**Background**

An automatic watch stops after a day or two off the wrist, and its date and time must then be set again. Owners of several such watches want a place on a sideboard or bedroom shelf that keeps them wound and shows them. We need a watch winder box: a lidded tabletop case that turns four watches and runs from the mains.

**Goals**

- Hold four watches on their closed straps or bracelets, each up to 45 mm across, 16 mm thick and 200 g. With the lid shut, a turning watch stays at least 5 mm from the case.
- Wind every common movement. Some wind in one direction only, so give at least 1,000 turns a day each way, at no more than 10 rpm.
- Show all four dials through the shut lid, both from in front and from above.
- Let the owner lift the lid with one hand, with less than 10 N at its front edge. It must stay open unaided.
- Run day and night in a bedroom: no more than 25 dB(A) at 1 m.

**Constraints**

- Closed size, over feet and rear fittings but without any plug: at most 380 mm wide, 210 mm deep and 230 mm high.
- Mass without watches: at most 4 kg.
- Supply: European household socket, 230 V, 50 Hz. European rules on safety and radio emissions of household appliances apply.
- Rooms from 10 to 35 °C.
- Volume: 20,000 a year.
- Cost: aim for EUR 50 ex works, packed, with everything needed to run it. It should look like furniture.

Processes and suppliers are open.

**Design reasoning**

**What turns, and how it leans**

A watch winds when its rotor hangs still while the case goes round it. Gravity must therefore pull across the dial. A drum lying flat gives no such pull, and a drum facing straight forward gives all of it but shows the dials edge-on from above. I lean the axis forward 36° from the vertical. The pull across the dial is then sin 36° = 0.59 g, and the dials can be seen from both sides the brief names.

One head per watch is the obvious layout. A cushion with its strap and clasp needs a pocket 84 mm long. With 2 mm of wall and 8 mm of rim at each end, a head is 104 mm across, and four in a row take 416 mm against the 380 allowed. It would also need four drives. I put two pockets side by side in each of two drums instead. The drums are 140 mm across at the rim and stand 154 mm apart, in a case 340 mm wide.

The pockets lie 27 mm from the drum's axis, so a 45 mm watch sweeps a radius of 49.5 mm. The cushion's crown stands 11 mm above the drum's face, which puts a 16 mm watch 27 mm above it. At this tilt the outer edge of the dial passes about 7 mm from both the top pane and the front pane. The drives reach down to 11 mm above the floor. That fills the 200 mm height.

**A window without a bar across the view**

Two flat panes would put a rail or a glued joint at the front top corner, right where the owner looks. I use one sheet of 3 mm acrylic, laser-cut and bent hot to an inside radius of 3 mm. It sits in a recess inside the frames with an 8 mm lap. The recess leaves 3.5 mm beyond the pane's edge. The bent pane has to enter two recesses in one diagonal move, and a 300 mm sheet grows 300 × 0.00007 × 15 = 0.3 mm between 20 and 35 °C. Elastic adhesive allows for that.

**The case**

Solid wood would look right but would strain the cost and move with the seasons, so the case is lacquered MDF. The mass limit settles the thickness. The floor, sides, front and top hold about 1.5 litres of board at 9 mm. Ordinary 16 mm furniture board would add 1.5 × 7/9 × 0.75 = 0.9 kg and bring the box to about 4.5 kg. The back alone is 12 mm, because the hinge screws go 8 mm into it.

The panels are sawn and routed, with rebates that leave a 4 mm lip. The outer edges are rounded to the same 4 mm, so the rounding ends at the joint. The box is glued first and lacquered afterwards, which keeps the glue faces bare.

The seam rises at 30° from 48 mm in front to 152 mm behind. A level seam at half height would leave the drums' lower edges 8 mm down behind the front wall; this one follows the slope of the drums and leaves them open to the hand. Its broken edges alone would give a fingertip 0.7 mm to lift by, so a recess 80 mm wide, 15 mm high and 5 mm deep is routed into the front wall, under the lid's edge. Two bought stop hinges hold the lid at 100°. I estimate that this is 11° past its balance point, so it needs no stay. PU imitation leather, 1.5 mm thick and die-cut, lines the inside and hides the window's edge.

Open, the lid reaches about 80 mm behind the case. With the rear feet under the case, I estimate that a push of under 4 N at the lid's edge would tip the box, which is less than the 5 N that lifts the lid. The feet therefore stand on two flat steel runners, 16 × 4 mm, screwed under the floor, and the rear pair sits 20 mm behind the back. Without its lid the box weighs about 2.65 kg, with its centre about 100 mm in front of the rear feet's edge. The open lid's own centre stands almost over that edge. Tipping then takes 2.65 × 9.81 × 100 mm = 2,600 N mm, or 7 N at the lid's edge 370 mm away. A lid thrown against its stop may push harder; that has to be worked out before the floor can do without weight in front.

**Slow drums from a fast motor**

The worst running load is a drum with one watch in it. I take 250 g to be safe: 0.25 × 9.81 × 0.59 × 27 mm = 39 N mm.

A small brushed motor turns at 5,000 rpm on 6 V, so at most about 4,200 on 5 V. I gear it down 6 × 9 × 9 = 486 to 1. The drum then reaches about 8.6 rpm at most, and I expect about 7 after the losses. The motor gives 1.3 N mm at the driver's current limit, or 0.63 N m at the drum before losses. Even if half is lost, that is eight times the load.

An all-gear train would put teeth on the motor shaft, at the speed where they make most noise. My first stage is a round 1 mm rubber belt in 40° grooves, from a 6 mm pulley to a 36 mm one. It goes on 9 % stretched and needs no tensioner. The fastest teeth then run at about 600 rpm.

The wheels are moulded, and acetal meets nylon at each mesh. The driven pulley is PA6, the middle gear acetal and the output gear glass-filled PA6. The steel output shaft runs in two sintered bronze bushes, because the drum overhangs them.

At 20,000 boxes a year there are 40,000 of each moulded drive part, which pays for moulds. The gearbox halves, the cups and the inserts are ABS with walls near 2 mm and draft. Flat pieces such as the linings and the rear plate are die-cut and need no mould.

**Holding a watch, and reaching the screw**

Each cushion is foam under imitation leather. The pocket squeezes it by 2 to 2.5 mm across its width. It sits on a ledge above an 8 mm deep channel, so the clasp does not lift it. The pockets belong to a separate insert, which foam tape grips inside the inner cup. The insert pulls out to uncover the single M3 screw that holds the cup on the shaft.

**Supply and programme**

A mains supply inside would bring 230 V into a box that people open and reach into. A bought, approved 5 V adapter keeps it at the wall and costs less than qualifying our own. The socket and switch sit in a small plate at the back.

One board with two reversing bridges runs the drums 2 minutes one way, rests 6, runs 2 the other way and rests 6. That gives 180 minutes a day each way, so 1,000 turns need only 5.6 rpm. The model has only the bare board as yet, without its circuit or programme. A programme selector would add cost, and I leave it out. Two ceramic capacitors on each motor quiet the brushes at the source.

**Putting it together**

The base and lid are glued up and lacquered, then the window and linings go in. The runners, feet, board and rear plate are fitted to the base. Each gearbox is built up from its open case and closed with four screws.

The 6 mm deck is covered. Its two wedge supports and the outer cups are glued in, and the gearboxes, inner cups and inserts follow. The motor leads are long enough to plug in while the deck stands in front of the base. The deck then drops in, and four screws through the floor hold it, each 16 mm deep in a support. The cushions and the hinged lid come last.

**Check against the brief**

- Watches: clearance met for a watch that sits snugly on its cushion; loose straps and bracelets are to be tested. A 45 × 16 mm watch clears both panes by about 7 mm, and the drum's sag, given below, takes less than 1 mm of that. About 1 mm is then left over the 5 asked, which a loose strap may use up. The cushion is about 167 mm round and must be made to fill longer ones. One of 48 × 18 mm, beyond the brief, would clear by 4.6 mm.
- Turns and speed: met by calculation, with about 1,260 a day each way at 7 rpm and about 8.6 rpm at most. To be confirmed on the first drums.
- View: met. The opening is 284 mm wide, starts 91 mm up the front and runs 142 mm back over the top. The dials keep within it, 126 to 184 mm up, 16 to 96 mm back and 127 mm to either side.
- Lid: force met by calculation. It weighs about 1 kg, with its centre about halfway to the front edge, so it lifts with 5 N of the 10 allowed. It stays open unaided. Lifting it with one hand is to be tested; the finger recess leaves 5 mm of the lid's edge to hook under.
- Noise: to be tested.
- Size: met, at 340 × 207 × 207 mm over feet and rear fittings, against 380 × 210 × 230; the runners stand out furthest behind.
- Mass: met as modelled, at 3.64 kg. The lid's damper, glue, lacquer and the board's parts must keep within the 0.36 kg left.
- Supply: met, by a 230 V adapter with European pins.
- Safety and radio emissions: safety is not met until the lid's fall, given below, is cured. The rest is to be tested.
- Temperature: met for the window, with 3.5 mm of room for 0.3 mm of growth. The drives are to be tested at 10 and 35 °C.
- Cost: not costed; parts, assembly and packing have to be priced against the EUR 50. MDF, the moulded gearbox, the bought adapter and the single programme serve it.

These weak spots are still open. The lid's fall must be cured before release; its cure is not yet in the model that follows:

- The motors run 6 hours a day, about 2,190 a year, and brushes of this kind last around 1,000 hours at rated load. The motors are wear parts, and changing one means taking out the deck. Under half a year is too short: a longer-lived motor, such as a brushless one, must replace them unless their maker proves enough life at this lighter load.
- The lid has no damper and can fall on fingers. It must get one that brakes only the closing, so that it still lifts with about 5 N; the damper's strength has to be worked out, and it adds cost.
- A push of an estimated 7 N at the open lid's edge still tips the box. This has to be tried with empty drums; if handling tips it, the floor must get weight in front.
- Under two 250 g watches the drum's rim sags by an estimated 0.9 mm of its 1.2 mm gap.
- A drum jerked round by hand may load the acetal pinion close to yield. Both of these need testing, and a failure calls for a wider gap or a stronger pinion.

design.py (build123d, millimetres) builds the pieces and their assembly, and ends with product, the parts list, where each made piece names the folder of its shop programs. Its other words: bodies: what moves as one, the first standing still; joins: how the copies of a body hold; joints: a tree, each at 0 in the pose drawn; stops: copies that meet at the end of a range; couples: gears, screws, belts and cables; cables: drawn only; order: each copy with the way it comes from, and how far; show: about six seconds of the product at work; beside: lies by the product; in_place: wound, tied or threaded where it sits; carries: the load of its use; yearly: how many are made in a year; spec: the ratings, loads, sizes and flows of such a product. Part 1 of 2:

FILE: design.py
"""Double watch winder: a lacquered case with a bent window, and two tilted drums that each turn two watches."""
from math import acos, asin, atan2, cos, degrees, pi, radians, sin, tan

from build123d import *


# Case
W, D, H = 340, 180, 200
WALL = 9
BACK = 12  # the back carries the hinges
ROUND = 4  # radius of the outer edges, and the lip that each rebate leaves
SPAN = W - 2 * ROUND  # length of the panels between the sides
SEAM_ANGLE, SEAM_BREAK = 30, 0.7  # the seam runs through the middle of the sides
OPEN_W, OPEN_D, SILL = 284, 142, 91
OPEN_R = 3.5  # the router leaves round inside corners
PANE, PANE_LAP, PANE_BEND = 3, 8, 3
LIP = WALL - PANE
RECESS = PANE_LAP + PANE + 0.5  # width of the window's recess, with room to slide the window in
LINING = 1.5
LINED_W = W - 2 * (WALL + LINING)
LINING_GAP = 0.4  # linings stop short of the seam
FRONT_LINING_H, BACK_LINING_H = 38, 24
FINGER_W, FINGER_H, FINGER_DEEP = 80, 15, 5  # recess under the lid's front edge
FOOT_D, FOOT_H, FOOT_IN, REAR_FOOT_OUT = 12, 3, 17, 20  # the rear feet stand behind the back, against the open lid's weight
RUNNER_X, RUNNER_Y, RUNNER_W, RUNNER_L, RUNNER_T, RUNNER_R, RUNNER_HOLES = 157, 10, 16, 197, 4, 3, (45, 150)  # flat bars that carry the feet
RUNNER_SCREWS = [(x, y) for x in (-RUNNER_X, RUNNER_X) for y in RUNNER_HOLES]
PILOT, PILOT_DEEP, FLOOR_PILOT_DEEP = 2, 9, 7

# Hinges and rear plate
HINGE_X, HINGE_L, LEAF_W, LEAF_T, KNUCKLE, HINGE_PIN, LID_ANGLE = 105, 40, 25, 2, 6, 3, 100
HINGE_HOLES_X, HINGE_HOLES_Y, HINGE_HOLE = 12, 14, 3.2
PORT_Z, PORT_W, PORT_H = 40, 52, 24
PLATE_W, PLATE_H, PLATE_T, PLATE_R, PLATE_SCREWS, SCREW_CLEAR = 84, 34, 2, 4, (-35, 35), 3.4
SWITCH_X, SWITCH_CUT, SWITCH_TABS, SWITCH_DEEP, ROCKER_TILT = -11, (19.4, 13), (0, 7), 20, 10  # cut-out of a 21 x 15 rocker switch
SOCKET_X, SOCKET_CUT, SOCKET_TAGS, SOCKET_DEEP = 13, (12.2, 11.2), (0, -4, 4), 18.5  # cut-out of a flatted M12 panel socket for a 5.5 x 2.1 plug

# Control board
BOARD_Y, BOARD_W, BOARD_D, BOARD_T, BOARD_R, BOARD_HOLE, SPACER_H = 128, 64, 40, 1.6, 2, 3.2, 5
BOARD_HOLES = [(x, y) for x in (-27.5, 27.5) for y in (-15.5, 15.5)]
PLUGS, PLUG_PITCH = {"J1": (-2, 14, 3), "J2": (-25, 0, 2), "J3": (25, 0, 2)}, 2.5  # x, y and ways of the JST XH plugs: supply, left motor, right motor
LEAD_D, TIE_Z = 1.3, -6  # the motor leads are tied to the can
LEAD_LOOP = (100, 152, 12), (124, 85, 12), (82, 26, 12), (36, 85, 24)  # and are long enough to be plugged in with the deck standing in front of the base

# Winding heads: z runs along the drum's axis, from the face of the insert
HEAD_X, HEAD_Y, HEAD_Z, TILT = 77, 72, 133, 36
TURNED = (28, 56)
DRUM_D, DRUM_H, DRUM_DRAFT, RIM_D, RIM_H = 138, 50, 1.5, 140, 3
RIM_GAP = 1.2  # the rim runs clear under two watches of 250 g, and lands on the outer cup under a hand
CUP_WALL, RIB, RING, DRAFT = 2.2, 1.3, 1.5, 1
CUP_DEEP, HUB_H, SKIRT_H, KEY_H, CUP_RIBS, CUP_RIB_H = 46, 16, 14, 4, 8, 5
INSERT_D, POCKET_L, POCKET_W, POCKET_Y = 124, 84, 36, 27
POCKET_DEEP, SHELL, SEAT_DRAFT = 28, 2, 0.5
LEDGE, CLASP = 6, 8  # a cushion sits on a ledge, over a channel for the strap and its clasp
INSERT_PLAY, TAPE_Z, TAPE_W, TAPE_T, TAPE_SQUEEZE = 0.3, -6, 3, 2, 0.5  # foam tape grips the insert in its cup with about 30 N
SKIRT_R = INSERT_D / 2 - TAPE_T + TAPE_SQUEEZE
SPIGOT_D, SPIGOT_H, BOSS_D, PEG_Y = 100, 9, 6.2, -59  # the spigot is glued into the deck, and a peg aims the gearbox
GLUE_PLAY, COVER_PLAY = 0.2, 2
CUP_SEATS = [(x, y, d) for x in (-HEAD_X, HEAD_X) for y, d in ((PEG_Y, BOSS_D), (0, SPIGOT_D))]
CUSHION_L, CUSHION_TOP_R, CUSHION_END_R, CUSHION_ARC = 63, 40, 17, 33
CUSHION_W, BAND_W, WELT_W, PAD_IN, SKIN, BAND_GAP = 36.4, 31, 34, 3.5, 1, 0.2
SWELL = 0.8  # the foam is drawn free, this far into each side; in its pocket a cushion is squeezed 2 to 2.5
DECK_T, DECK_PLAY, WRAP = 6, 0.5, 15
DECK_W, FOLD_R = LINED_W - 2 * DECK_PLAY, DECK_T / 2 + SKIN
DECK_FRONT, DECK_REAR = (round((y - HEAD_Y - (DRUM_H + FOLD_R) * sin(radians(TILT))) / cos(radians(TILT)), 1) for y in (
    WALL + LINING + FOLD_R + DECK_PLAY, D - BACK - LINING - FOLD_R - DECK_PLAY))
DECK_UNDER = DRUM_H + SKIN + DECK_T

# Deck supports: two wedges, housed and glued in the deck's underside, and screwed to the floor from below
SUPPORT_X, SUPPORT_Y, SUPPORT_L, SUPPORT_T, SUPPORT_SCREWS, SUPPORT_PILOT_DEEP = 143, 90, 110, 18, (-30, 30), 18
HOUSING_DEEP, COUNTERSINK = 2, 6
HOUSING_W, HOUSING_L = SUPPORT_T + GLUE_PLAY, round(SUPPORT_L / cos(radians(TILT)) + 2 * OPEN_R)
HOUSING_Y = round((SUPPORT_Y - HEAD_Y - (DECK_UNDER - HOUSING_DEEP / 2) * sin(radians(TILT))) / cos(radians(TILT)), 1)
DECK_SCREWS = [(x, SUPPORT_Y + y) for x in (-SUPPORT_X, SUPPORT_X) for y in SUPPORT_SCREWS]

# Gearbox: z runs from the inside of its floor. Belt 6 : 1 and two stages of 9 : 1 give 486 : 1, 7 to 8 rpm
PINION_TEETH, WHEEL_TEETH, FINE, COARSE, SHIFT, BACKLASH = 10, 90, 0.5, 0.6, 0.35, 0.12
SMALL_PULLEY, LARGE_PULLEY, CORD, BELT_L, BELT_Z, PULLEY_H = 6, 36, 1, 125, 4.2, 3.6
VEE, VEE_DEEP = 40, 0.9  # the cord wedges between the groove's flanks, its middle this far over the floor
GROOVE, GROOVE_FLOOR = (CORD / cos(radians(VEE / 2)) + 2 * out * tan(radians(VEE / 2)) for out in (CORD, -VEE_DEEP))
PULLEY_ANGLE, MOTOR_ANGLE, PULLEY_BORE = 290, 50, 1.97
MIDDLE_AT = Vector(0, -COARSE * (PINION_TEETH + WHEEL_TEETH) / 2)
PULLEY_AT = MIDDLE_AT + Vector(FINE * (PINION_TEETH + WHEEL_TEETH) / 2, 0).rotate(Axis.Z, PULLEY_ANGLE)
MOTOR_AT = Vector(-18, -36)
PULLEY_Z, PULLEY_TOP = BELT_Z - PULLEY_H / 2, 10.4
MIDDLE_Z, MIDDLE_FACE, MIDDLE_TOP = 7, 3, 15.6
OUTPUT_Z, OUTPUT_RISE, OUTPUT_FACE, OUTPUT_HUB = 10, 1, 4, 6.2
WEB, HUB_D, POST_D, END_PLAY, PLAY = 1.6, 8, 5, 0.3, 0.15
BOX_W, BOX_L, BOX_H, BOX_R = 62, 110, 18.5, 7
REGISTER_H, REGISTER_PLAY, LEAD_IN, CRUSH_RIB = 2, 0.05, 0.4, 2
BOX_Y = (BOX_W - BOX_L) / 2
BOX_SCREWS = [(i * (BOX_W / 2 - BOX_R), BOX_Y + j * (BOX_L / 2 - BOX_R)) for i in (-1, 1) for j in (-1, 1)]
WELL_H, EAR_D, EAR_T, BOSS_H = 12, 10, 3, 11.5
EARS = [(x, y) for x in (-38, 38) for y in (-18, 18)]
BOX_DROP = DRUM_H + BOSS_H + BOX_H
PIN_D, PIN_L, PIN_Z, KNURL_D, KNURL_L = 2, 20, -0.8, 2.25, 3
PIN_TOP = PIN_Z + PIN_L
BUSH_BORE, BUSH_D, BUSH_L, BUSH_FLANGE, BUSH_T = 8, 12, 8, 16, 2
SEAT_PLAY, SEAT_GRIP = 0.05, 0.16  # room round a bush between its crush ribs, and the ribs' grip on the diameter
JOURNAL_PLAY = 0.07  # on the diameter: the shaft runs free where the moulded halves set the bushes 0.2 out of line
GRIP, SNUG = 0.2, 0.08  # on the diameter: where a knurl bites, and where ribs only take up play
JOURNAL_D, COLLAR_D, GEAR_FLATS, CUP_FLATS, FLATS_L, TAP_D, TAP_DEEP, DRILL_DEEP = BUSH_BORE - JOURNAL_PLAY, 10, 8.5, 6, HUB_H + 1, 3, 7, 10
SHAFT_FOOT, SHAFT_TOP, COLLAR_TOP, SHAFT_CHAMFER, WASHER_T = -5.5, BOX_DROP - CUP_DEEP + HUB_H, 16, 0.3, 0.5
MOTOR_D, MOTOR_L, MOTOR_SHAFT, MOTOR_BOSS, MOTOR_SCREWS, MOTOR_TABS = 24.4, 12.3, 2, 6, (-8.5, 8.5), (-8, 8)
TAB_T, TAB_W, TAB_L = 0.4, 2.4, 2.5
DISC_D, DISC_T, DISC_Z, LEG_D, LEG_PITCH = 7, 2.5, -20, 0.6, 5  # ceramic capacitors behind the motor, against brush noise

UP, DOWN = (Align.CENTER, Align.CENTER, Align.MIN), (Align.CENTER, Align.CENTER, Align.MAX)
CORNER, EDGE = (Align.MIN, Align.MIN), (Align.CENTER, Align.MIN)


def seam(y):
    """Height of the seam between base and lid."""
    return H / 2 + (y - D / 2) * tan(radians(SEAM_ANGLE))


def lean(height, angle=DRAFT):
    return height * tan(radians(angle))


def under_deck(y, rise=0):
    """Height of the deck's underside, or of a plane so far inside the deck."""
    return HEAD_Z + lean(y - HEAD_Y, TILT) - (DECK_UNDER - rise) / cos(radians(TILT))


def post(places, d, start, end, mode=Mode.ADD, draft=SEAT_DRAFT):
    """Drafted bosses or cored holes, d across where they start."""
    with BuildSketch(Plane.XY.offset(start), mode=Mode.PRIVATE) as circles:
        with Locations(*places):
            Circle(d / 2)
    return extrude(circles.sketch, abs(end - start), dir=(0, 0, end - start), taper=draft, mode=mode)


# ---- Case. Each panel lies with its outer face on z = 0.

def side_panel(keep):
    with BuildPart() as side:
        Box(D, H, WALL, align=(*CORNER, Align.MAX))
        fillet([e for e in side.edges() if e.center().Y > 0 and e.center().Z > -WALL], ROUND)
        with BuildSketch(Plane.XY.offset(-ROUND)):  # rebates all round
            Rectangle(D, H, align=CORNER)
            with Locations((WALL, WALL)):
                Rectangle(D - WALL - BACK, H - 2 * WALL, align=CORNER, mode=Mode.SUBTRACT)
        extrude(amount=-WALL, mode=Mode.SUBTRACT)
        along = Location((D / 2, H / 2, 0), (0, 0, SEAM_ANGLE))
        with Locations(along):
            Box(W, SEAM_BREAK * 2 ** 0.5, SEAM_BREAK * 2 ** 0.5, rotation=(45, 0, 0), mode=Mode.SUBTRACT)
        split(bisect_by=Plane(along * Rot(-90, 0, 0)), keep=keep)
    return side.part


def strip(thickness, height, slope, far):
    """Section of a front or back panel: from the bevel at the seam to the square edge at far."""
    a, away = radians(slope), SEAM_BREAK if far > height else -SEAM_BREAK
    return [(far, 0), (height + away, 0), (height + SEAM_BREAK * sin(a), -SEAM_BREAK * cos(a)), (height + thickness * tan(a), -thickness), (far, -thickness)]


BASE_FRONT, LID_FRONT = (strip(WALL, seam(0), SEAM_ANGLE, far) for far in (0, H - ROUND))
BASE_BACK, LID_BACK = (strip(BACK, seam(D), -SEAM_ANGLE, far) for far in (0, H - ROUND))


def long_panel(section):
    with BuildPart() as panel:
        with BuildSketch(Plane.YZ):
            Polygon(*section, align=None)
        extrude(amount=SPAN / 2, both=True)
        with Locations((0, 0, -ROUND)):  # rebate for the floor
            Box(SPAN, WALL, BACK, align=(*EDGE, Align.MAX), mode=Mode.SUBTRACT)
    return panel.part


def make_base_right():
    return side_panel(Keep.BOTTOM)


def make_base_left():
    return mirror(make_base_right(), Plane.YZ)


def make_lid_right():
    return side_panel(Keep.TOP)


def make_lid_left():
    return mirror(make_lid_right(), Plane.YZ)


def make_base_front():
    with BuildPart() as front:
        add(long_panel(BASE_FRONT))
        with BuildSketch(), Locations((0, seam(0))):  # finger recess, open to the seam
            RectangleRounded(FINGER_W, 2 * FINGER_H, OPEN_R)
        extrude(amount=-FINGER_DEEP, mode=Mode.SUBTRACT)
    return front.part


def hinge_holes(side):
    return [(i * HINGE_X + j * HINGE_HOLES_X, seam(D) + side * HINGE_HOLES_Y) for i in (-1, 1) for j in (-1, 1)]


def make_base_back():
    with BuildPart() as back:
        add(long_panel(BASE_BACK))
        with BuildSketch(), Locations((0, PORT_Z)):  # port for switch and socket
            RectangleRounded(PORT_W, PORT_H, OPEN_R)
        extrude(amount=-BACK, mode=Mode.SUBTRACT)
        with Locations(*hinge_holes(-1), *[(x, PORT_Z) for x in PLATE_SCREWS]):
            Hole(PILOT / 2, PILOT_DEEP)
    return back.part


def make_lid_back():
    with BuildPart() as back:
        add(long_panel(LID_BACK))
        with Locations(*hinge_holes(1)):
            Hole(PILOT / 2, PILOT_DEEP)
    return back.part


def make_lid_front():
    with BuildPart() as front:
        add(long_panel(LID_FRONT))
        with BuildSketch(), Locations((0, SILL)):
            RectangleRounded(OPEN_W, H, OPEN_R, align=EDGE)
        extrude(amount=-WALL, mode=Mode.SUBTRACT)
        fillet([e for e in front.edges().group_by(Axis.Z)[-1] if abs(e.center().X) <= OPEN_W / 2 + 0.1 and e.center().Y > SILL - 1], ROUND)
        with BuildSketch(Plane.XY.offset(-LIP)):  # recess for the window and rebate for the top
            with Locations((0, SILL - RECESS)):
                RectangleRounded(OPEN_W + 2 * RECESS, H, OPEN_R, align=EDGE)
            with Locations((0, H - WALL)):
                Rectangle(W, WALL, align=EDGE)
        extrude(amount=-PANE, mode=Mode.SUBTRACT)
    return front.part


def make_lid_top():
    with BuildPart() as top:
        with BuildSketch():
            Rectangle(SPAN, D, align=EDGE)
            RectangleRounded(OPEN_W, 2 * OPEN_D, OPEN_R, mode=Mode.SUBTRACT)
        extrude(amount=-WALL)
        tips = top.edges().filter_by(Axis.Z).group_by(Axis.Y)[0]
        fillet([e for e in top.edges().group_by(Axis.Z)[-1] + tips if abs(e.center().X) < SPAN / 2 - 1], ROUND)
        with BuildSketch(Plane.XY.offset(-LIP)):  # recess for the window
            RectangleRounded(OPEN_W + 2 * RECESS, 2 * (OPEN_D + RECESS), OPEN_R)
        extrude(amount=-PANE, mode=Mode.SUBTRACT)
        with BuildSketch(Plane.XY.offset(-ROUND)):  # rebates for front and back
            Rectangle(W, 2 * LIP)
            with Locations((0, D)):
                Rectangle(W, 2 * BACK)
        extrude(amount=-WALL, mode=Mode.SUBTRACT)
    return top.part


def make_floor():
    with BuildPart() as floor:
        with Locations((0, ROUND)):
            Box(SPAN, D - 2 * ROUND, WALL, align=(*EDGE, Align.MAX))
        with Locations((0, BOARD_Y)), Locations(*BOARD_HOLES):
            Hole(PILOT / 2, FLOOR_PILOT_DEEP)
        with Locations(*[Location((x, y, -WALL), (180, 0, 0)) for x, y in RUNNER_SCREWS]):
            Hole(PILOT / 2, FLOOR_PILOT_DEEP)
        with Locations(*[Location((x, y, -WALL), (180, 0, 0)) for x, y in DECK_SCREWS]):
            CounterSinkHole(SCREW_CLEAR / 2, COUNTERSINK / 2, counter_sink_angle=90)
    return floor.part


def make_runner():
    with BuildPart() as runner:
        with BuildSketch(), Locations((0, RUNNER_Y)):
            RectangleRounded(RUNNER_W, RUNNER_L, RUNNER_R, align=EDGE)
        extrude(amount=-RUNNER_T)
        with Locations(*[Location((0, y, -RUNNER_T), (180, 0, 0)) for y in RUNNER_HOLES]):
            CounterSinkHole(SCREW_CLEAR / 2, COUNTERSINK / 2, counter_sink_angle=90)
    return runner.part


def bent_sheet(width, drop, reach, thickness, radius):
    """An L whose outer faces meet on the x axis: one leg hangs down, the other runs back."""
    with BuildPart() as sheet:
        with BuildSketch(Plane.YZ) as section:
            Polygon((0, 0), (0, -drop), (thickness, -drop), (thickness, -thickness), (reach, -thickness), (reach, 0), align=None)
            for corner, r in (((0, 0), radius + thickness), ((thickness, -thickness), radius)):
                fillet(section.vertices().sort_by_distance((*corner, 0))[0], r)
        extrude(amount=width / 2, both=True)
    return sheet.part


WINDOW = OPEN_W + 2 * PANE_LAP, H - LIP - SILL + PANE_LAP, OPEN_D + PANE_LAP - LIP, PANE, PANE_BEND
WINDOW_LINING = LINED_W, H - WALL - seam(WALL + LINING) - LINING_GAP, D - WALL - BACK - LINING, LINING, PANE_BEND - LINING


def make_window():
    return bent_sheet(*WINDOW)


def make_window_lining():
    with BuildPart() as lining:
        add(bent_sheet(*WINDOW_LINING))
        Box(OPEN_W, 2 * (OPEN_D - WALL), 2 * (H - WALL - SILL), mode=Mode.SUBTRACT)
    return lining.part


def flat_lining(corners):
    with BuildPart() as lining:
        with BuildSketch():
            Polygon(*corners, align=None)
        extrude(amount=LINING)
    return lining.part


def strip_lining(height):
    return flat_lining([(-LINED_W / 2, 0), (LINED_W / 2, 0), (LINED_W / 2, height), (-LINED_W / 2, height)])


def make_lid_side_lining():
    return flat_lining([(y, seam(y) + LINING_GAP) for y in (WALL, D - BACK)] + [(y, H - WALL) for y in (D - BACK, WALL)])


def make_base_side_lining():
    return flat_lining([(y, under_deck(y)) for y in (WALL, D - BACK)] + [(y, seam(y) - LINING_GAP) for y in (D - BACK, WALL)])


def make_lid_back_lining():
    return strip_lining(H - WALL - seam(D - BACK) - LINING_GAP)


def make_base_back_lining():
    return strip_lining(BACK_LINING_H)


def make_base_front_lining():
    return strip_lining(FRONT_LINING_H)


def make_deck():
    with BuildPart() as deck:
        with BuildSketch():
            with Locations((0, DECK_FRONT)):
                Rectangle(DECK_W, DECK_REAR - DECK_FRONT, align=EDGE)
        extrude(amount=-DECK_T)
        for x, y, d in CUP_SEATS:
            with Locations((x, y)):
                Hole((d + GLUE_PLAY) / 2)
        with BuildSketch(Plane.XY.offset(-DECK_T)), Locations((0, HOUSING_Y)), GridLocations(2 * SUPPORT_X, 0, 2, 1):  # housings for the supports
            RectangleRounded(HOUSING_W, HOUSING_L, OPEN_R)
        extrude(amount=HOUSING_DEEP, mode=Mode.SUBTRACT)
    return deck.part


def make_deck_cover():
    length = DECK_REAR - DECK_FRONT
    with BuildPart() as cover:
        with BuildSketch(Plane.YZ), Locations(((DECK_FRONT + DECK_REAR) / 2, -FOLD_R)):
            SlotCenterToCenter(length, 2 * FOLD_R)
            SlotCenterToCenter(length, DECK_T, mode=Mode.SUBTRACT)
            Rectangle(length - 2 * WRAP, 2 * FOLD_R, align=(Align.CENTER, Align.MAX), mode=Mode.SUBTRACT)  # wrapped round both long edges
        extrude(amount=DECK_W / 2, both=True)
        for x, y, d in CUP_SEATS:
            with Locations((x, y)):
                Hole((d + COVER_PLAY) / 2, FOLD_R)
    return cover.part


def make_deck_support():
    y = SUPPORT_L / 2
    with BuildPart() as support:
        with BuildSketch(Plane.YZ):
            Polygon((-y, 0), (y, 0), *[(end, under_deck(SUPPORT_Y + end, HOUSING_DEEP) - WALL) for end in (y, -y)], align=None)
        extrude(amount=SUPPORT_T / 2, both=True)
        with Locations(*[(0, at) for at in SUPPORT_SCREWS]):
            Hole(PILOT / 2, SUPPORT_PILOT_DEEP)
    return support.part


def make_rear_plate():
    with BuildPart() as plate:
        with BuildSketch():
            RectangleRounded(PLATE_W, PLATE_H, PLATE_R)
            with Locations((SWITCH_X, 0)):
                Rectangle(*SWITCH_CUT, mode=Mode.SUBTRACT)
            with Locations((SOCKET_X, 0)):
                add(flatted(*SOCKET_CUT), mode=Mode.SUBTRACT)
            with Locations(*[(x, 0) for x in PLATE_SCREWS]):
                Circle(SCREW_CLEAR / 2, mode=Mode.SUBTRACT)
        extrude(amount=PLATE_T)
    return plate.part


def make_control_board():
    with BuildPart() as board:
        with BuildSketch():
            RectangleRounded(BOARD_W, BOARD_D, BOARD_R)
            with Locations(*BOARD_HOLES):
                Circle(BOARD_HOLE / 2, mode=Mode.SUBTRACT)
        extrude(amount=BOARD_T)
    return board.part

# ---- Winding heads

def make_outer_cup():
    top, floor, r = -RIM_H - RIM_GAP, CUP_WALL - DRUM_H, DRUM_D / 2
    foot, end = r - lean(DRUM_H + top, DRUM_DRAFT), -DRUM_H - BOSS_H
    with BuildPart() as cup:
        with BuildSketch(Plane.XZ) as section:
            Polygon((0, -DRUM_H), (foot, -DRUM_H), (r, top), (r - CUP_WALL, top), (foot - CUP_WALL, floor), (0, floor), align=None)
            fillet(section.vertices().sort_by_distance((foot, -DRUM_H, 0))[0], 2)
            fillet(section.vertices().sort_by_distance((foot - CUP_WALL, floor, 0))[0], 1)
            for outside in (SPIGOT_D / 2, BUSH_FLANGE / 2 + RING):  # spigot for the deck, collar for the gearbox
                with Locations((outside - RING / 2, -DRUM_H - SPIGOT_H / 2)):
                    Trapezoid(RING, SPIGOT_H, 90 - DRAFT, rotation=180)
        revolve(axis=Axis.Z)
        for x, y in EARS:  # ribs and bosses for the gearbox
            with BuildSketch(Plane.XY.offset(-DRUM_H).rotated((0, 0, degrees(atan2(y, x))))), Locations((BUSH_FLANGE / 2 + RIB / 2, 0)):
                Rectangle(Vector(x, y).length - BUSH_FLANGE / 2 - RIB / 2, RIB, align=(Align.MIN, Align.CENTER))
            extrude(amount=2 - SPIGOT_H, taper=SEAT_DRAFT)
        post([(0, PEG_Y)], BOSS_D, -DRUM_H, -DECK_UNDER)
        post([(0, PEG_Y)], BOSS_D - 2 * RIB, -DECK_UNDER, -DRUM_H, Mode.SUBTRACT)
        post(EARS, BOSS_D, -DRUM_H, end)
        post(EARS, 2.3, end, -DRUM_H, Mode.SUBTRACT)
        Cylinder(COLLAR_D / 2, 2 * DRUM_H, mode=Mode.SUBTRACT)
    return cup.part

def make_inner_cup():
    r, floor = INSERT_D / 2, CUP_WALL - CUP_DEEP
    foot, hub_top = r - lean(CUP_DEEP), HUB_H - CUP_DEEP + SHELL
    with BuildPart() as cup:
        with BuildSketch(Plane.XZ) as section:
            Polygon((0, -CUP_DEEP), (foot + CUP_WALL, -CUP_DEEP), (r + CUP_WALL, -RIM_H), (RIM_D / 2, -RIM_H), (RIM_D / 2, 0), (r, 0),
                    (r + lean(floor), floor), (0, floor), align=None)
            for corner, radius in (((RIM_D / 2, 0), 2.5), ((r, 0), 1), ((foot + CUP_WALL, -CUP_DEEP), 3), ((foot, floor), 1), ((r + CUP_WALL, -RIM_H), 1)):
                fillet(section.vertices().sort_by_distance((*corner, 0))[0], radius)
        revolve(axis=Axis.Z)
        with BuildSketch(Plane.XY.offset(floor)), PolarLocations(r - 2.2, CUP_RIBS, 180 / CUP_RIBS):  # ridged ribs that seat the insert
            Rectangle(6, RIB + 0.4)
        extrude(amount=-SKIRT_H - floor, taper=SEAT_DRAFT)
        chamfer([e for e in cup.edges() if abs(e.center().Z + SKIRT_H) < 0.01 and e.length > 3], LEAD_IN)
        with BuildSketch(Plane.XY.offset(floor)), PolarLocations(r / 2, CUP_RIBS, 180 / CUP_RIBS):  # spokes that stiffen the floor
            Rectangle(r - BUSH_BORE, RIB)
        extrude(amount=CUP_RIB_H, taper=SEAT_DRAFT)
        post([(0, 0)], BUSH_BORE + 2 * SHELL, floor, hub_top, draft=DRAFT)  # hub on the shaft's flats
        add(Pos(0, 0, -CUP_DEEP) * hub_socket(), mode=Mode.SUBTRACT)
        Cylinder(TAP_D / 2 + 0.2, 2 * CUP_DEEP, mode=Mode.SUBTRACT)
    return cup.part


def pockets(grow):
    with BuildSketch(mode=Mode.PRIVATE) as slots, GridLocations(0, 2 * POCKET_Y, 1, 2):
        SlotOverall(POCKET_L + 2 * grow, POCKET_W + 2 * grow)
    return slots.sketch


def make_insert():
    r, tip = INSERT_D / 2 - INSERT_PLAY, SKIRT_H + KEY_H
    foot, steps = SKIRT_R - lean(tip), ((0, POCKET_DEEP), (-LEDGE, POCKET_DEEP + CLASP))
    with BuildPart() as insert:
        with BuildSketch(Plane.XZ) as section:
            Polygon((0, 0), (0, -SHELL), (foot - RIB, -SHELL), (foot - RIB + lean(tip), -tip), (foot, -tip), (SKIRT_R - lean(SHELL), -SHELL),
                    (r, -SHELL), (r, 0), align=None)
            fillet(section.vertices().sort_by_distance((r, 0, 0))[0], 0.8)
        revolve(axis=Axis.Z)
        with BuildSketch(Plane.YZ):  # the skirt seats at any angle; two pointed lugs drop between the ribs, and drive if the tape slips
            with Locations((0, -tip)):
                Rectangle(INSERT_D, 2 * KEY_H)
            with Locations((0, -SKIRT_H - KEY_H / 2)):
                Trapezoid(KEY_H + 1, KEY_H, 60, rotation=180, mode=Mode.SUBTRACT)
        extrude(amount=INSERT_D / 2, both=True, mode=Mode.SUBTRACT)
        for wall, mode in ((SHELL, Mode.ADD), (0, Mode.SUBTRACT)):
            for grow, deep in steps:
                extrude(pockets(grow + wall), -deep - wall, taper=SEAT_DRAFT, mode=mode)
        fillet([e for wire in insert.faces().sort_by(Axis.Z)[-1].inner_wires() for e in wire.edges()], 1)
        for _, deep in steps:
            for wall, radius in ((0, 1), (SHELL, 2)):
                fillet([e for e in insert.edges() if abs(e.center().Z + deep + wall) < 0.01], radius)
        fillet([e for wire in insert.faces().filter_by(Plane.XY).sort_by_distance((0, 0, -SHELL))[0].wires() for e in wire.edges()], 0.5)
    return insert.part


def oval(inset):
    """The cushion's outline: a low triangle rounded into an arched crown and two ends."""
    a, r = radians(CUSHION_ARC), CUSHION_END_R - inset
    slope = (CUSHION_L / 2 - CUSHION_END_R) * sin(a) + r
    x = (slope + r * cos(a)) / sin(a)
    with BuildSketch(mode=Mode.PRIVATE) as outline:
        Polygon((-x, -r), (x, -r), (0, slope / cos(a)), align=None)  # flat underside
        fillet(outline.vertices().group_by(Axis.Y)[0], r)
        fillet(outline.vertices().sort_by(Axis.Y)[-1], CUSHION_TOP_R - inset)
    return outline.sketch


def cushion_cheek(under, swell=0):
    """A side of the cushion with its welt and raised pad, so far under the skin's outer face."""
    with BuildPart() as pad:
        extrude(oval(PAD_IN + lean(under, 45 / 2)), CUSHION_W / 2 - under + swell)
        chamfer(pad.edges().group_by(Axis.Z)[-1], 2)
        fillet(pad.edges().group_by(Axis.Z)[-1], 2 - under)
    with BuildPart() as cheek:
        extrude(oval(SKIN + under), WELT_W / 2 - under)
        fillet(cheek.edges().group_by(Axis.Z)[-1], 1.5 - under)
        add(pad.part)
    return cheek.part


def make_cushion_core():
    with BuildPart() as core:
        add(cushion_cheek(SKIN, SWELL))
        extrude(oval(SKIN), BAND_W / 2 - SKIN / 2)
        mirror(about=Plane.XY)
    return core.part


def make_cushion_side():
    with BuildPart() as side:
        add(cushion_cheek(0))
        add(cushion_cheek(SKIN), mode=Mode.SUBTRACT)
        split(bisect_by=Plane.XY.offset(BAND_W / 2 - SKIN / 2))
    return side.part


def make_cushion_band():
    with BuildPart() as band:
        extrude(oval(0) - oval(SKIN), BAND_W / 2, both=True)
        with Locations((0, -CUSHION_END_R)):  # butt seam
            Box(BAND_GAP, 4 * SKIN, BAND_W, mode=Mode.SUBTRACT)
    return band.part


# ---- Drives

def flatted(d, across):
    with BuildSketch(mode=Mode.PRIVATE) as outline:
        Circle(d / 2)
        Rectangle(d, across, mode=Mode.INTERSECT)
    return outline.sketch


def hub_socket():
    """Drafted, with a lead-in, and with six straight crush ribs that leave no play on the flatted shaft."""
    mouth = REGISTER_PLAY + 2 * lean(HUB_H, SEAT_DRAFT)
    with BuildPart(mode=Mode.PRIVATE) as socket:
        extrude(flatted(JOURNAL_D + mouth, CUP_FLATS + mouth), HUB_H, taper=SEAT_DRAFT)
        with Locations(*GridLocations(JOURNAL_D - SNUG + CRUSH_RIB, 0, 2, 1), *GridLocations(3, CUP_FLATS - SNUG + CRUSH_RIB, 2, 2)):
            Cylinder(CRUSH_RIB / 2, HUB_H, align=UP, mode=Mode.SUBTRACT)
        extrude(flatted(JOURNAL_D + mouth + LEAD_IN, CUP_FLATS + mouth + LEAD_IN), 1.2, taper=20)
    return socket.part


def gear(module, teeth):
    """20 degree involute teeth, one on +x. Pinions are shifted out; wheels are shifted in and carry the backlash."""
    shift, play = (SHIFT, 0) if teeth == PINION_TEETH else (-SHIFT, BACKLASH)
    pitch, angle = module * teeth / 2, radians(20)
    base, root, tip = pitch * cos(angle), pitch + module * (shift - 1.25), pitch + module * (shift + 1)
    half = (module * (pi / 2 + 2 * shift * tan(angle)) - play) / (2 * pitch) + tan(angle) - angle

    def flank(r, side, turn=0):
        roll = acos(min(1, base / r))
        return Vector(r, 0).rotate(Axis.Z, degrees(side * (half - tan(roll) + roll)) + turn)

    low, step = max(root, base), 360 / teeth
    with BuildLine(mode=Mode.PRIVATE) as tooth:
        for side in (-1, 1):
            ThreePointArc(*[flank(r, side) for r in (low, (low + tip) / 2, tip)])
        Line(flank(tip, -1), flank(tip, 1))
        gap = [flank(low, 1), flank(root, 1), flank(root, -1, step), flank(low, -1, step)]
        Polyline(*(gap if low > root else gap[1:3]))
    return Face(Wire([edge.rotate(Axis.Z, k * step) for k in range(teeth) for edge in tooth.edges()]))


def sheave(pitch_d):
    """A pulley blank with its groove, standing on z = 0."""
    floor, rim, middle = pitch_d / 2 - VEE_DEEP, pitch_d / 2 + CORD, PULLEY_H / 2
    with BuildPart() as pulley:
        with BuildSketch(Plane.XZ):
            Rectangle(rim, PULLEY_H, align=CORNER)
            Polygon((floor, middle - GROOVE_FLOOR / 2), (rim, middle - GROOVE / 2), (rim, middle + GROOVE / 2), (floor, middle + GROOVE_FLOOR / 2),
                    align=None, mode=Mode.SUBTRACT)
        revolve(axis=Axis.Z)
    return pulley.part


def recess(outside, inside, face, depth):
    """Cores a wheel out between rim and hub."""
    with BuildSketch(Plane.XZ, mode=Mode.PRIVATE) as section, Locations(((outside + inside) / 4, face)):
        RectangleRounded((outside - inside) / 2, 2 * depth, 0.5)
    return revolve(section.sketch, Axis.Z, mode=Mode.SUBTRACT)


def make_motor_pulley():
    with BuildPart() as pulley:
        add(sheave(SMALL_PULLEY))
        Hole(PULLEY_BORE / 2)
    return pulley.part


def make_driven_pulley():
    with BuildPart() as pulley:
        add(sheave(LARGE_PULLEY))
        recess(LARGE_PULLEY - 2 * (VEE_DEEP + WEB), HUB_D, 0, PULLEY_H - WEB)
        extrude(Pos(0, 0, PULLEY_H) * gear(FINE, PINION_TEETH), PULLEY_TOP - PULLEY_Z - PULLEY_H, dir=(0, 0, 1))
        Hole((PIN_D + PLAY) / 2)
    return pulley.part


def make_middle_gear():
    with BuildPart() as wheel:
        extrude(gear(FINE, WHEEL_TEETH), MIDDLE_FACE, dir=(0, 0, 1))
        recess(FINE * WHEEL_TEETH - 5, HUB_D, 0, MIDDLE_FACE - WEB)
        extrude(Pos(0, 0, MIDDLE_FACE) * gear(COARSE, PINION_TEETH), MIDDLE_TOP - MIDDLE_Z - MIDDLE_FACE, dir=(0, 0, 1))
        Hole((PIN_D + PLAY) / 2)
    return wheel.part


def make_output_gear():
    hub = COLLAR_D + 2 * WEB
    with BuildPart() as wheel:
        extrude(Pos(0, 0, OUTPUT_RISE) * gear(COARSE, WHEEL_TEETH), OUTPUT_FACE, dir=(0, 0, 1))
        recess(COARSE * WHEEL_TEETH - 6, hub, OUTPUT_RISE, (OUTPUT_FACE - SHELL) / 2)
        recess(COARSE * WHEEL_TEETH - 6, hub, OUTPUT_RISE + OUTPUT_FACE, (OUTPUT_FACE - SHELL) / 2)
        Cylinder(hub / 2, OUTPUT_HUB, align=UP)
        extrude(flatted(COLLAR_D + PLAY, GEAR_FLATS + PLAY), OUTPUT_HUB, mode=Mode.SUBTRACT)
    return wheel.part


def make_output_shaft():
    with BuildPart() as shaft:
        with Locations((0, 0, SHAFT_FOOT)):
            Cylinder(JOURNAL_D / 2, SHAFT_TOP - SHAFT_FOOT, align=UP)
        chamfer(shaft.edges().filter_by(GeomType.CIRCLE), SHAFT_CHAMFER)
        with Locations((0, 0, BUSH_T)):
            Cylinder(COLLAR_D / 2, COLLAR_TOP - BUSH_T, align=UP)
        for start, across in ((OUTPUT_Z, GEAR_FLATS), (SHAFT_TOP - FLATS_L, CUP_FLATS)):
            with Locations((0, 0, start)), GridLocations(0, across + COLLAR_D, 1, 2):
                Box(COLLAR_D, COLLAR_D, SHAFT_TOP, align=UP, mode=Mode.SUBTRACT)
        with Locations((0, 0, SHAFT_TOP)):
            Hole(TAP_D / 2, TAP_DEEP)
            Hole(TAP_D / 2 - 0.25, DRILL_DEEP)
    return shaft.part


def box_outline(z, grow):
    with BuildSketch(Plane.XY.offset(z), mode=Mode.PRIVATE) as outline, Locations((0, BOX_Y)):
        RectangleRounded(BOX_W + 2 * grow, BOX_L + 2 * grow, BOX_R + grow)
    return outline.sketch


def bush_seat(z):
    """A close bore that centres the bush, with eight crush ribs that grip it."""
    with BuildSketch(Plane.XY.offset(z), mode=Mode.PRIVATE) as seat:
        Circle(BUSH_D / 2 + SEAT_PLAY)
        with PolarLocations((BUSH_D - SEAT_GRIP) / 2 + 0.5, 8):
            RegularPolygon(0.5, 4, mode=Mode.SUBTRACT)
    return extrude(seat.sketch, BUSH_L, mode=Mode.SUBTRACT)


def make_gearbox_case():
    with BuildPart() as case:
        extrude(box_outline(BOX_H, SHELL), -BOX_H - SHELL, taper=DRAFT)
        fillet(case.edges().group_by(Axis.Z)[0], 2)
        with BuildSketch(Plane.XY.offset(BOX_H)):
            for x, y in EARS[2:]:
                SlotCenterPoint((0, y), (x, y), EAR_D)
        extrude(amount=-EAR_T, taper=DRAFT)
        post(EARS, SCREW_CLEAR, BOX_H, BOX_H - EAR_T, Mode.SUBTRACT, 0)
        extrude(box_outline(BOX_H, 0), -BOX_H, taper=DRAFT, mode=Mode.SUBTRACT)
        fillet([e for e in case.edges() if abs(e.center().Z) < 0.01], 1)
        post(BOX_SCREWS, 8, 0, WELL_H, draft=DRAFT)
        post(BOX_SCREWS, 5.2, -SHELL, WELL_H - SHELL, Mode.SUBTRACT, DRAFT)
        post(BOX_SCREWS, 2.5, WELL_H - SHELL, WELL_H, Mode.SUBTRACT, 0)
        for at, height in ((PULLEY_AT, PULLEY_Z), (MIDDLE_AT, MIDDLE_Z)):
            post([at], POST_D, 0, height)
            post([at], KNURL_D - GRIP, height, PIN_Z, Mode.SUBTRACT, 0)
        post([(0, 0)], BUSH_FLANGE, -SHELL, BUSH_T - BUSH_L, draft=DRAFT)
        bush_seat(-BUSH_L)
        with Locations(Location(MOTOR_AT, (0, 0, MOTOR_ANGLE))):
            Hole(MOTOR_BOSS / 2 + 0.05)
            with Locations(*[(x, 0) for x in MOTOR_SCREWS]):
                Hole(1.1)
    return case.part


def make_gearbox_cover():
    with BuildPart() as cover:
        extrude(box_outline(BOX_H, SHELL), SHELL)
        extrude(box_outline(BOX_H, -REGISTER_PLAY), -REGISTER_H, taper=DRAFT)  # a lip inside the case's wall keeps the two bushes in line
        chamfer(cover.edges().group_by(Axis.Z)[0], LEAD_IN)
        extrude(box_outline(BOX_H, -RING), -REGISTER_H, mode=Mode.SUBTRACT)
        post(BOX_SCREWS, 5, BOX_H, WELL_H)
        post(BOX_SCREWS, 1.8, WELL_H, BOX_H + SHELL, Mode.SUBTRACT)
        for at, top in ((PULLEY_AT, PULLEY_TOP), (MIDDLE_AT, MIDDLE_TOP)):
            post([at], POST_D, BOX_H, top + END_PLAY)
            post([at], PIN_D + 0.1 + 2 * lean(PIN_TOP - top, SEAT_DRAFT), top, PIN_TOP + END_PLAY, Mode.SUBTRACT)
            post([at], PIN_D + 3 * LEAD_IN, top + END_PLAY, top + END_PLAY + 1, Mode.SUBTRACT, 30)
        post([(0, 0)], BUSH_FLANGE, BOX_H + SHELL, BOX_H + BUSH_L - BUSH_T, draft=DRAFT)
        bush_seat(BOX_H)
    return cover.part


# ---- Bought parts

def make_belt():
    centres = (PULLEY_AT - MOTOR_AT).length
    r1, r2 = SMALL_PULLEY / 2, LARGE_PULLEY / 2
    a = asin((r1 - r2) / centres)
    p1, p2 = (r1 * sin(a), r1 * cos(a)), (centres + r2 * sin(a), r2 * cos(a))
    with BuildPart() as belt:
        with BuildLine() as middle:
            Line(p1, p2)
            ThreePointArc(p2, (centres + r2, 0), (p2[0], -p2[1]))
            Line((p2[0], -p2[1]), (p1[0], -p1[1]))
            ThreePointArc((p1[0], -p1[1]), (-r1, 0), p1)
        with BuildSketch(Plane((*p1, 0), z_dir=(cos(a), -sin(a), 0))):
            Circle(CORD / 2)
        sweep(path=middle.wire())
    return belt.part


def make_grip_tape():
    top, bottom = TAPE_Z, TAPE_Z - TAPE_W
    with BuildPart() as tape:
        with BuildSketch(Plane.XZ):
            Polygon(*[(SKIRT_R + out + lean(z), z) for out, z in ((0, top), (0, bottom), (TAPE_T, bottom), (TAPE_T, top))], align=None)
        revolve(axis=Axis.Z)
    return tape.part


def make_cable_tie():
    with BuildPart() as tie:
        with BuildSketch():
            for strap, mode in ((1, Mode.ADD), (0, Mode.SUBTRACT)):
                Circle(MOTOR_D / 2 + strap, mode=mode)
                with Locations((0, MOTOR_D / 2)):  # over both leads
                    RectangleRounded(2 * (LEAD_D + strap), 2 * (LEAD_D + strap), LEAD_D / 2 + strap, mode=mode)
        extrude(amount=1.25, both=True)
        with Locations((0, -MOTOR_D / 2 - 1.8)):
            Box(5, 3.6, 4.7)
    return tie.part


def make_motor():
    with BuildPart() as motor:
        Cylinder(MOTOR_D / 2, MOTOR_L, align=DOWN)
        fillet(motor.edges().group_by(Axis.Z)[-1], 0.9)
        Cylinder(MOTOR_BOSS / 2, 1.2, align=UP)
        Hole(MOTOR_SHAFT / 2 + 0.02, 2.2)
        with Locations(*[(x, 0) for x in MOTOR_SCREWS]):
            Hole(1, 3)
        with Locations(*[(x, 0, -MOTOR_L) for x in MOTOR_TABS]):
            Box(TAB_T, TAB_W, TAB_L, align=DOWN)
    return motor.part


def make_motor_capacitor():
    """The short leg lies on a tab of the motor; the long one reaches past the end cap and lies on the steel can."""
    outer = (MOTOR_D + LEG_D) / 2
    with BuildPart() as capacitor:
        with Locations((outer - LEG_PITCH / 2, 0, DISC_Z)):
            Cylinder(DISC_D / 2, DISC_T, rotation=(90, 0, 0))
        fillet(capacitor.edges().filter_by(GeomType.CIRCLE), 0.8)
        for x, end in ((outer - LEG_PITCH, -MOTOR_L - 0.3), (outer, TIE_Z - 1.5)):
            with Locations((x, 0, DISC_Z)):
                Cylinder(LEG_D / 2, end - DISC_Z, align=UP)
    return capacitor.part


def make_motor_shaft():
    with BuildPart() as shaft:
        with Locations((0, 0, 8)):
            Cylinder(MOTOR_SHAFT / 2, 10.1, align=DOWN)
    return shaft.part


def make_bush():
    with BuildPart() as bush:
        Cylinder(BUSH_FLANGE / 2, BUSH_T, align=UP)
        Cylinder(BUSH_D / 2, BUSH_L - BUSH_T, align=DOWN)
        Hole(BUSH_BORE / 2)
        chamfer(bush.edges().group_by(Axis.Z)[0] + bush.edges().group_by(Axis.Z)[-1], 0.4)
    return bush.part


def make_axle_pin():
    with BuildPart() as pin:
        Cylinder(PIN_D / 2, PIN_L, align=UP)
        chamfer(pin.edges().filter_by(GeomType.CIRCLE), 0.2)
        with BuildSketch(Plane.XY.offset(0.3)), PolarLocations(KNURL_D / 2 - 0.2, 12):  # straight knurl
            RegularPolygon(0.2, 4)
        extrude(amount=KNURL_L - 0.3)
    return pin.part


def make_ring(bore, outside, height):
    with BuildPart() as ring:
        Cylinder(outside / 2, height, align=UP)
        Hole(bore / 2)
    return ring.part


def make_foot():
    with BuildPart() as foot:
        Cone(FOOT_D / 2 - 1, FOOT_D / 2, FOOT_H, align=DOWN)
    return foot.part


def make_screw(d, length, head_d, head_h, pointed=True):
    """Cross-recessed: a pan head, or a countersunk one if head_h is 0."""
    r, point = d / 2, 0.8 * d if pointed else 0.1 * d
    head = [(r, 0), (head_d / 2, 0), (head_d / 2, head_h * 0.55), (head_d / 3, head_h)] if head_h else [(r, r - head_d / 2), (head_d / 2, 0)]
    with BuildPart() as screw:
        with BuildSketch(Plane.XZ):
            Polygon((0, -length), (r - point / 2.5, -length), (r, point - length), *head, (0, head_h), align=None)
        revolve(axis=Axis.Z)
        with Locations((0, 0, head_h)), PolarLocations(0, 2, angular_range=180):
            Box(head_d / 2, d / 5, d * 0.7, mode=Mode.SUBTRACT)
    return screw.part


def hinge_leaf(side):
    """A leaf on z = 0 that reaches to that side of the pin: -1 has the outer knuckles, 1 the middle one."""
    third = HINGE_L / 3
    with BuildPart() as leaf:
        with Locations((0, side * LEAF_W / 2)):
            Box(HINGE_L, LEAF_W, LEAF_T, align=UP)
        fillet(leaf.edges().filter_by(Axis.Z).group_by(Axis.Y)[-(side > 0)], 3)
        for k in (-1, 0, 1):
            with Locations(Location((k * third, 0, KNUCKLE / 2), (0, 90, 0))):
                if (k == 0) == (side > 0):
                    Cylinder(KNUCKLE / 2, third - 0.1)
                else:
                    Cylinder(KNUCKLE / 2 + 0.2, third + 0.1, mode=Mode.SUBTRACT)
        with Locations((0, side * HINGE_HOLES_Y, LEAF_T)), GridLocations(2 * HINGE_HOLES_X, 0, 2, 1):
            CounterSinkHole(HINGE_HOLE / 2, 3, counter_sink_angle=90)
    return leaf.part


def make_hinge_box_leaf():
    with BuildPart() as leaf:
        add(hinge_leaf(-1))
        with Locations(Location((0, 0, KNUCKLE / 2), (0, 90, 0))):
            Cylinder(HINGE_PIN / 2, HINGE_L - 0.1)
    return leaf.part


def make_hinge_lid_leaf():
    with BuildPart() as leaf:
        add(hinge_leaf(1))
        with Locations(Location((0, 0, KNUCKLE / 2), (-LID_ANGLE, 0, 0))), Locations((0, 0, LEAF_T - KNUCKLE / 2)):
            Box(HINGE_L / 3 - 0.1, 8, LEAF_T + 1, align=(Align.CENTER, Align.MAX, Align.MIN))  # the heel that stops on the other leaf
        with Locations(Location((0, 0, KNUCKLE / 2), (0, 90, 0))):
            Cylinder(HINGE_PIN / 2 + 0.03, HINGE_L, mode=Mode.SUBTRACT)
    return leaf.part

def make_switch():
    length, width = SWITCH_CUT[0] - 0.5, SWITCH_CUT[1] - 0.3
    with BuildPart() as housing:
        Box(21, 15, 2, align=UP)
        fillet(housing.edges().filter_by(Axis.Z), 1)
        Box(length, width, 12.5, align=DOWN)
        with BuildSketch(Plane.XZ):  # snap wedges
            Polygon((length / 2 - 0.05, -0.8), (length / 2 + 0.7, -2.9), (length / 2 - 0.05, -8.1), align=None)
            mirror(about=Plane.YZ)
        extrude(amount=2.9, both=True)
        with Locations((0, 0, -4.6)):
            Box(length - 2, width - 1.4, 10, align=UP, mode=Mode.SUBTRACT)
        with Locations(Location((0, 0, 1), (90, 0, 0))):
            Cylinder(0.65, width - 0.5, mode=Mode.SUBTRACT)
        with Locations(*[(x, 0, -SWITCH_DEEP) for x in SWITCH_TABS]):
            Box(0.8, 4.8, 7.5, align=UP)
    return housing.part


def make_rocker():
    r = 8.3
    with BuildPart() as rocker:
        with BuildSketch(Plane.XZ):
            Circle(r)
            Polygon((0, 1.3), (-r, 1.3 + lean(r, ROCKER_TILT)), (-r, -2), (r, -2), (r, 1.3 + lean(r, ROCKER_TILT)), align=None, mode=Mode.INTERSECT)
        extrude(amount=5.5, both=True)
        Cylinder(0.6, 12.1, rotation=(90, 0, 0))
    return rocker.part


def make_socket():
    with BuildPart() as socket:
        extrude(flatted(12, 11), -14)
        Cylinder(6.9, 2, align=UP)
        with Locations((0, 0, 2)):
            Hole(3.15, 10)
    return socket.part


def make_socket_contacts():
    with BuildPart() as contacts:
        with Locations((0, 0, -8)):
            Cylinder(1, 9, align=UP)
        with Locations(*[(0, y, -SOCKET_DEEP) for y in SOCKET_TAGS]):
            Box(2.2, 0.4, 4.5, align=UP)
    return contacts.part


def make_socket_nut():
    with BuildPart() as nut:
        with BuildSketch(Plane.XY.offset(-PLATE_T)):
            RegularPolygon(7, 6, major_radius=False, rotation=30)
            Circle(6, mode=Mode.SUBTRACT)
        extrude(amount=-4.3)
    return nut.part


def make_dc_plug():
    with BuildPart() as plug:
        Cylinder(5, 22, align=UP)
        fillet(plug.edges().group_by(Axis.Z)[-1], 2)
        Cylinder(2.75, 9.5, align=DOWN)
        Cylinder(1.05, 9.5, align=DOWN, mode=Mode.SUBTRACT)
    return plug.part

def make_adapter():
    with BuildPart() as case:
        Box(62, 40, 28, align=UP)
        fillet(case.edges().filter_by(Axis.Z), 6)
        fillet(case.edges().group_by(Axis.Z)[0], 3)
        with BuildSketch(Plane.XY.offset(28)):  # Europlug nose and pins
            Polygon((0, -17.6), (6.8, -12.6), (6.8, 12.6), (0, 17.6), (-6.8, 12.6), (-6.8, -12.6), align=None)
        extrude(amount=17)
        with Locations((0, 0, 45)), GridLocations(0, 18.6, 1, 2):
            Cylinder(2, 19, align=UP)
    return case.part


# ---- Places

TABLE = Rot(0, 0, -90) * Pos(0, -D / 2)
CASE = TABLE * Pos(0, 0, FOOT_H + RUNNER_T)
FRONT = CASE * Rot(90, 0, 0)
REAR = CASE * Plane((0, D, 0), (-1, 0, 0), (0, 1, 0)).location
RIGHT = CASE * Plane.YZ.offset(W / 2).location
LEFT = CASE * Plane((-W / 2, 0, 0), (0, -1, 0), (-1, 0, 0)).location
SIDE_LININGS = [RIGHT * Pos(0, 0, z) for z in (WALL - W, -WALL - LINING)]
SLOPE = CASE * Location((0, HEAD_Y, HEAD_Z), (TILT, 0, 0))
HEADS = [SLOPE * Pos(x, 0) for x in (-HEAD_X, HEAD_X)]
DRUMS = [head * Rot(0, 0, angle) for head, angle in zip(HEADS, TURNED)]
CUSHIONS = [drum * Location((0, y, CUSHION_END_R - POCKET_DEEP), (90, 0, 0)) for drum in DRUMS for y in (-POCKET_Y, POCKET_Y)]
BOXES = [head * Pos(0, 0, -BOX_DROP) for head in HEADS]
SHAFTS = [drum * Pos(0, 0, -BOX_DROP) for drum in DRUMS]
MOTORS = [box * Pos(MOTOR_AT) * Location((0, 0, -SHELL), (0, 0, MOTOR_ANGLE)) for box in BOXES]
HINGES = [REAR * Pos(x, seam(D)) for x in (-HINGE_X, HINGE_X)]
PLATE = REAR * Pos(0, PORT_Z)
SWITCH, SOCKET = PLATE * Pos(SWITCH_X, 0, PLATE_T), PLATE * Pos(SOCKET_X, 0, PLATE_T)
BOARD = CASE * Pos(0, BOARD_Y, WALL + SPACER_H)
ADAPTER = TABLE * Pos(-135, D + 65)
FLIP = Rot(180, 0, 0)

if __name__ == "__main__":
    outer_cup, inner_cup, insert = make_outer_cup(), make_inner_cup(), make_insert()
    core, band, cushion_side = make_cushion_core(), make_cushion_band(), make_cushion_side()
    case, cover, shaft, belt, bush, pin = make_gearbox_case(), make_gearbox_cover(), make_output_shaft(), make_belt(), make_bush(), make_axle_pin()
    motor_pulley, driven_pulley, middle_gear, output_gear = make_motor_pulley(), make_driven_pulley(), make_middle_gear(), make_output_gear()
    hinge_screw, short_screw, long_screw = make_screw(3, 10, 6, 0), make_screw(2.9, 9.5, 5.5, 2.4), make_screw(2.9, 13, 5.5, 2.4)
    case_screw, motor_screw, cup_screw = make_screw(2.2, 9.5, 4.2, 1.8), make_screw(2, 5, 4, 1.6, False), make_screw(3, 8, 5.6, 2.4, False)
    deck_screw = make_screw(3, 25, COUNTERSINK, 0)
    belt_angle = degrees(atan2((PULLEY_AT - MOTOR_AT).Y, (PULLEY_AT - MOTOR_AT).X))
    assembly = Compound(children=[
        CASE * Pos(0, 0, WALL) * make_floor(),  # Floor-1
        FRONT * make_base_front(),  # Base front-1
        REAR * make_base_back(),  # Base back-1
        LEFT * make_base_left(),  # Base left-1
        RIGHT * make_base_right(),  # Base right-1
        FRONT * make_lid_front(),  # Lid front-1
        REAR * make_lid_back(),  # Lid back-1
        LEFT * make_lid_left(),  # Lid left-1
        RIGHT * make_lid_right(),  # Lid right-1
        CASE * Pos(0, 0, H) * make_lid_top(),  # Lid top-1
        CASE * Pos(0, LIP, H - LIP) * make_window(),  # Window-1
        CASE * Pos(0, WALL, H - WALL) * make_window_lining(),  # Window lining-1
        *[place * make_lid_side_lining() for place in SIDE_LININGS],  # Lid side lining
        *[place * make_base_side_lining() for place in SIDE_LININGS],  # Base side lining
        REAR * Pos(0, seam(D - BACK) + LINING_GAP, -BACK - LINING) * make_lid_back_lining(),  # Lid back lining-1
        REAR * Pos(0, seam(D - BACK - LINING) - LINING_GAP - BACK_LINING_H, -BACK - LINING) * make_base_back_lining(),  # Base back lining-1
        FRONT * Pos(0, seam(WALL) - LINING_GAP - FRONT_LINING_H, -WALL - LINING) * make_base_front_lining(),  # Base front lining-1
        *[CASE * Pos(x, SUPPORT_Y, WALL) * make_deck_support() for x in (-SUPPORT_X, SUPPORT_X)],  # Deck support
        SLOPE * Pos(0, 0, -DRUM_H - SKIN) * make_deck(),  # Deck-1
        SLOPE * Pos(0, 0, -DRUM_H) * make_deck_cover(),  # Deck cover-1
        *[CASE * Pos(x, y) * FLIP * deck_screw for x, y in DECK_SCREWS],  # Deck screw
        *[CASE * Pos(x, 0) * make_runner() for x in (-RUNNER_X, RUNNER_X)],  # Runner
        *[CASE * Pos(x, y, -RUNNER_T) * FLIP * hinge_screw for x, y in RUNNER_SCREWS],  # Runner screw
        *[CASE * Pos(x, y, -RUNNER_T) * make_foot() for x in (-RUNNER_X, RUNNER_X) for y in (FOOT_IN, D + REAR_FOOT_OUT)],  # Foot
        *[place * make_hinge_box_leaf() for place in HINGES],  # Hinge box leaf
        *[place * make_hinge_lid_leaf() for place in HINGES],  # Hinge lid leaf
        *[REAR * Pos(x, y, LEAF_T) * hinge_screw for x, y in hinge_holes(-1) + hinge_holes(1)],  # Hinge screw
        *[head * outer_cup for head in HEADS],  # Outer cup
        *[drum * inner_cup for drum in DRUMS],  # Inner cup
        *[drum * insert for drum in DRUMS],  # Insert
        *[drum * make_grip_tape() for drum in DRUMS],  # Grip tape
        *[place * Pos(0, 0, SHAFT_TOP + SHELL) * make_ring(3.2, 7, WASHER_T) for place in SHAFTS],  # Cup washer
        *[place * Pos(0, 0, SHAFT_TOP + SHELL + WASHER_T) * cup_screw for place in SHAFTS],  # Cup screw
        *[place * core for place in CUSHIONS],  # Cushion core
        *[place * band for place in CUSHIONS],  # Cushion band
        *[place * turn * cushion_side for place in CUSHIONS for turn in (Pos(), Rot(0, 180, 0))],  # Cushion side
        *[box * case for box in BOXES],  # Gearbox case
        *[box * cover for box in BOXES],  # Gearbox cover
        *[box * Pos(x, y, WELL_H - SHELL) * FLIP * case_screw for box in BOXES for x, y in BOX_SCREWS],  # Case screw
        *[box * Pos(x, y, BOX_H - EAR_T) * FLIP * short_screw for box in BOXES for x, y in EARS],  # Gearbox screw
        *[box * place * bush for box in BOXES for place in (Pos(), Pos(0, 0, BOX_H) * FLIP)],  # Bush
        *[box * Pos(at.X, at.Y, PIN_Z) * pin for box in BOXES for at in (PULLEY_AT, MIDDLE_AT)],  # Axle pin
        *[place * make_motor() for place in MOTORS],  # Motor
        *[place * make_motor_shaft() for place in MOTORS],  # Motor shaft
        *[place * Pos(x, 0, SHELL) * make_ring(2.2, 5, WASHER_T) for place in MOTORS for x in MOTOR_SCREWS],  # Motor washer
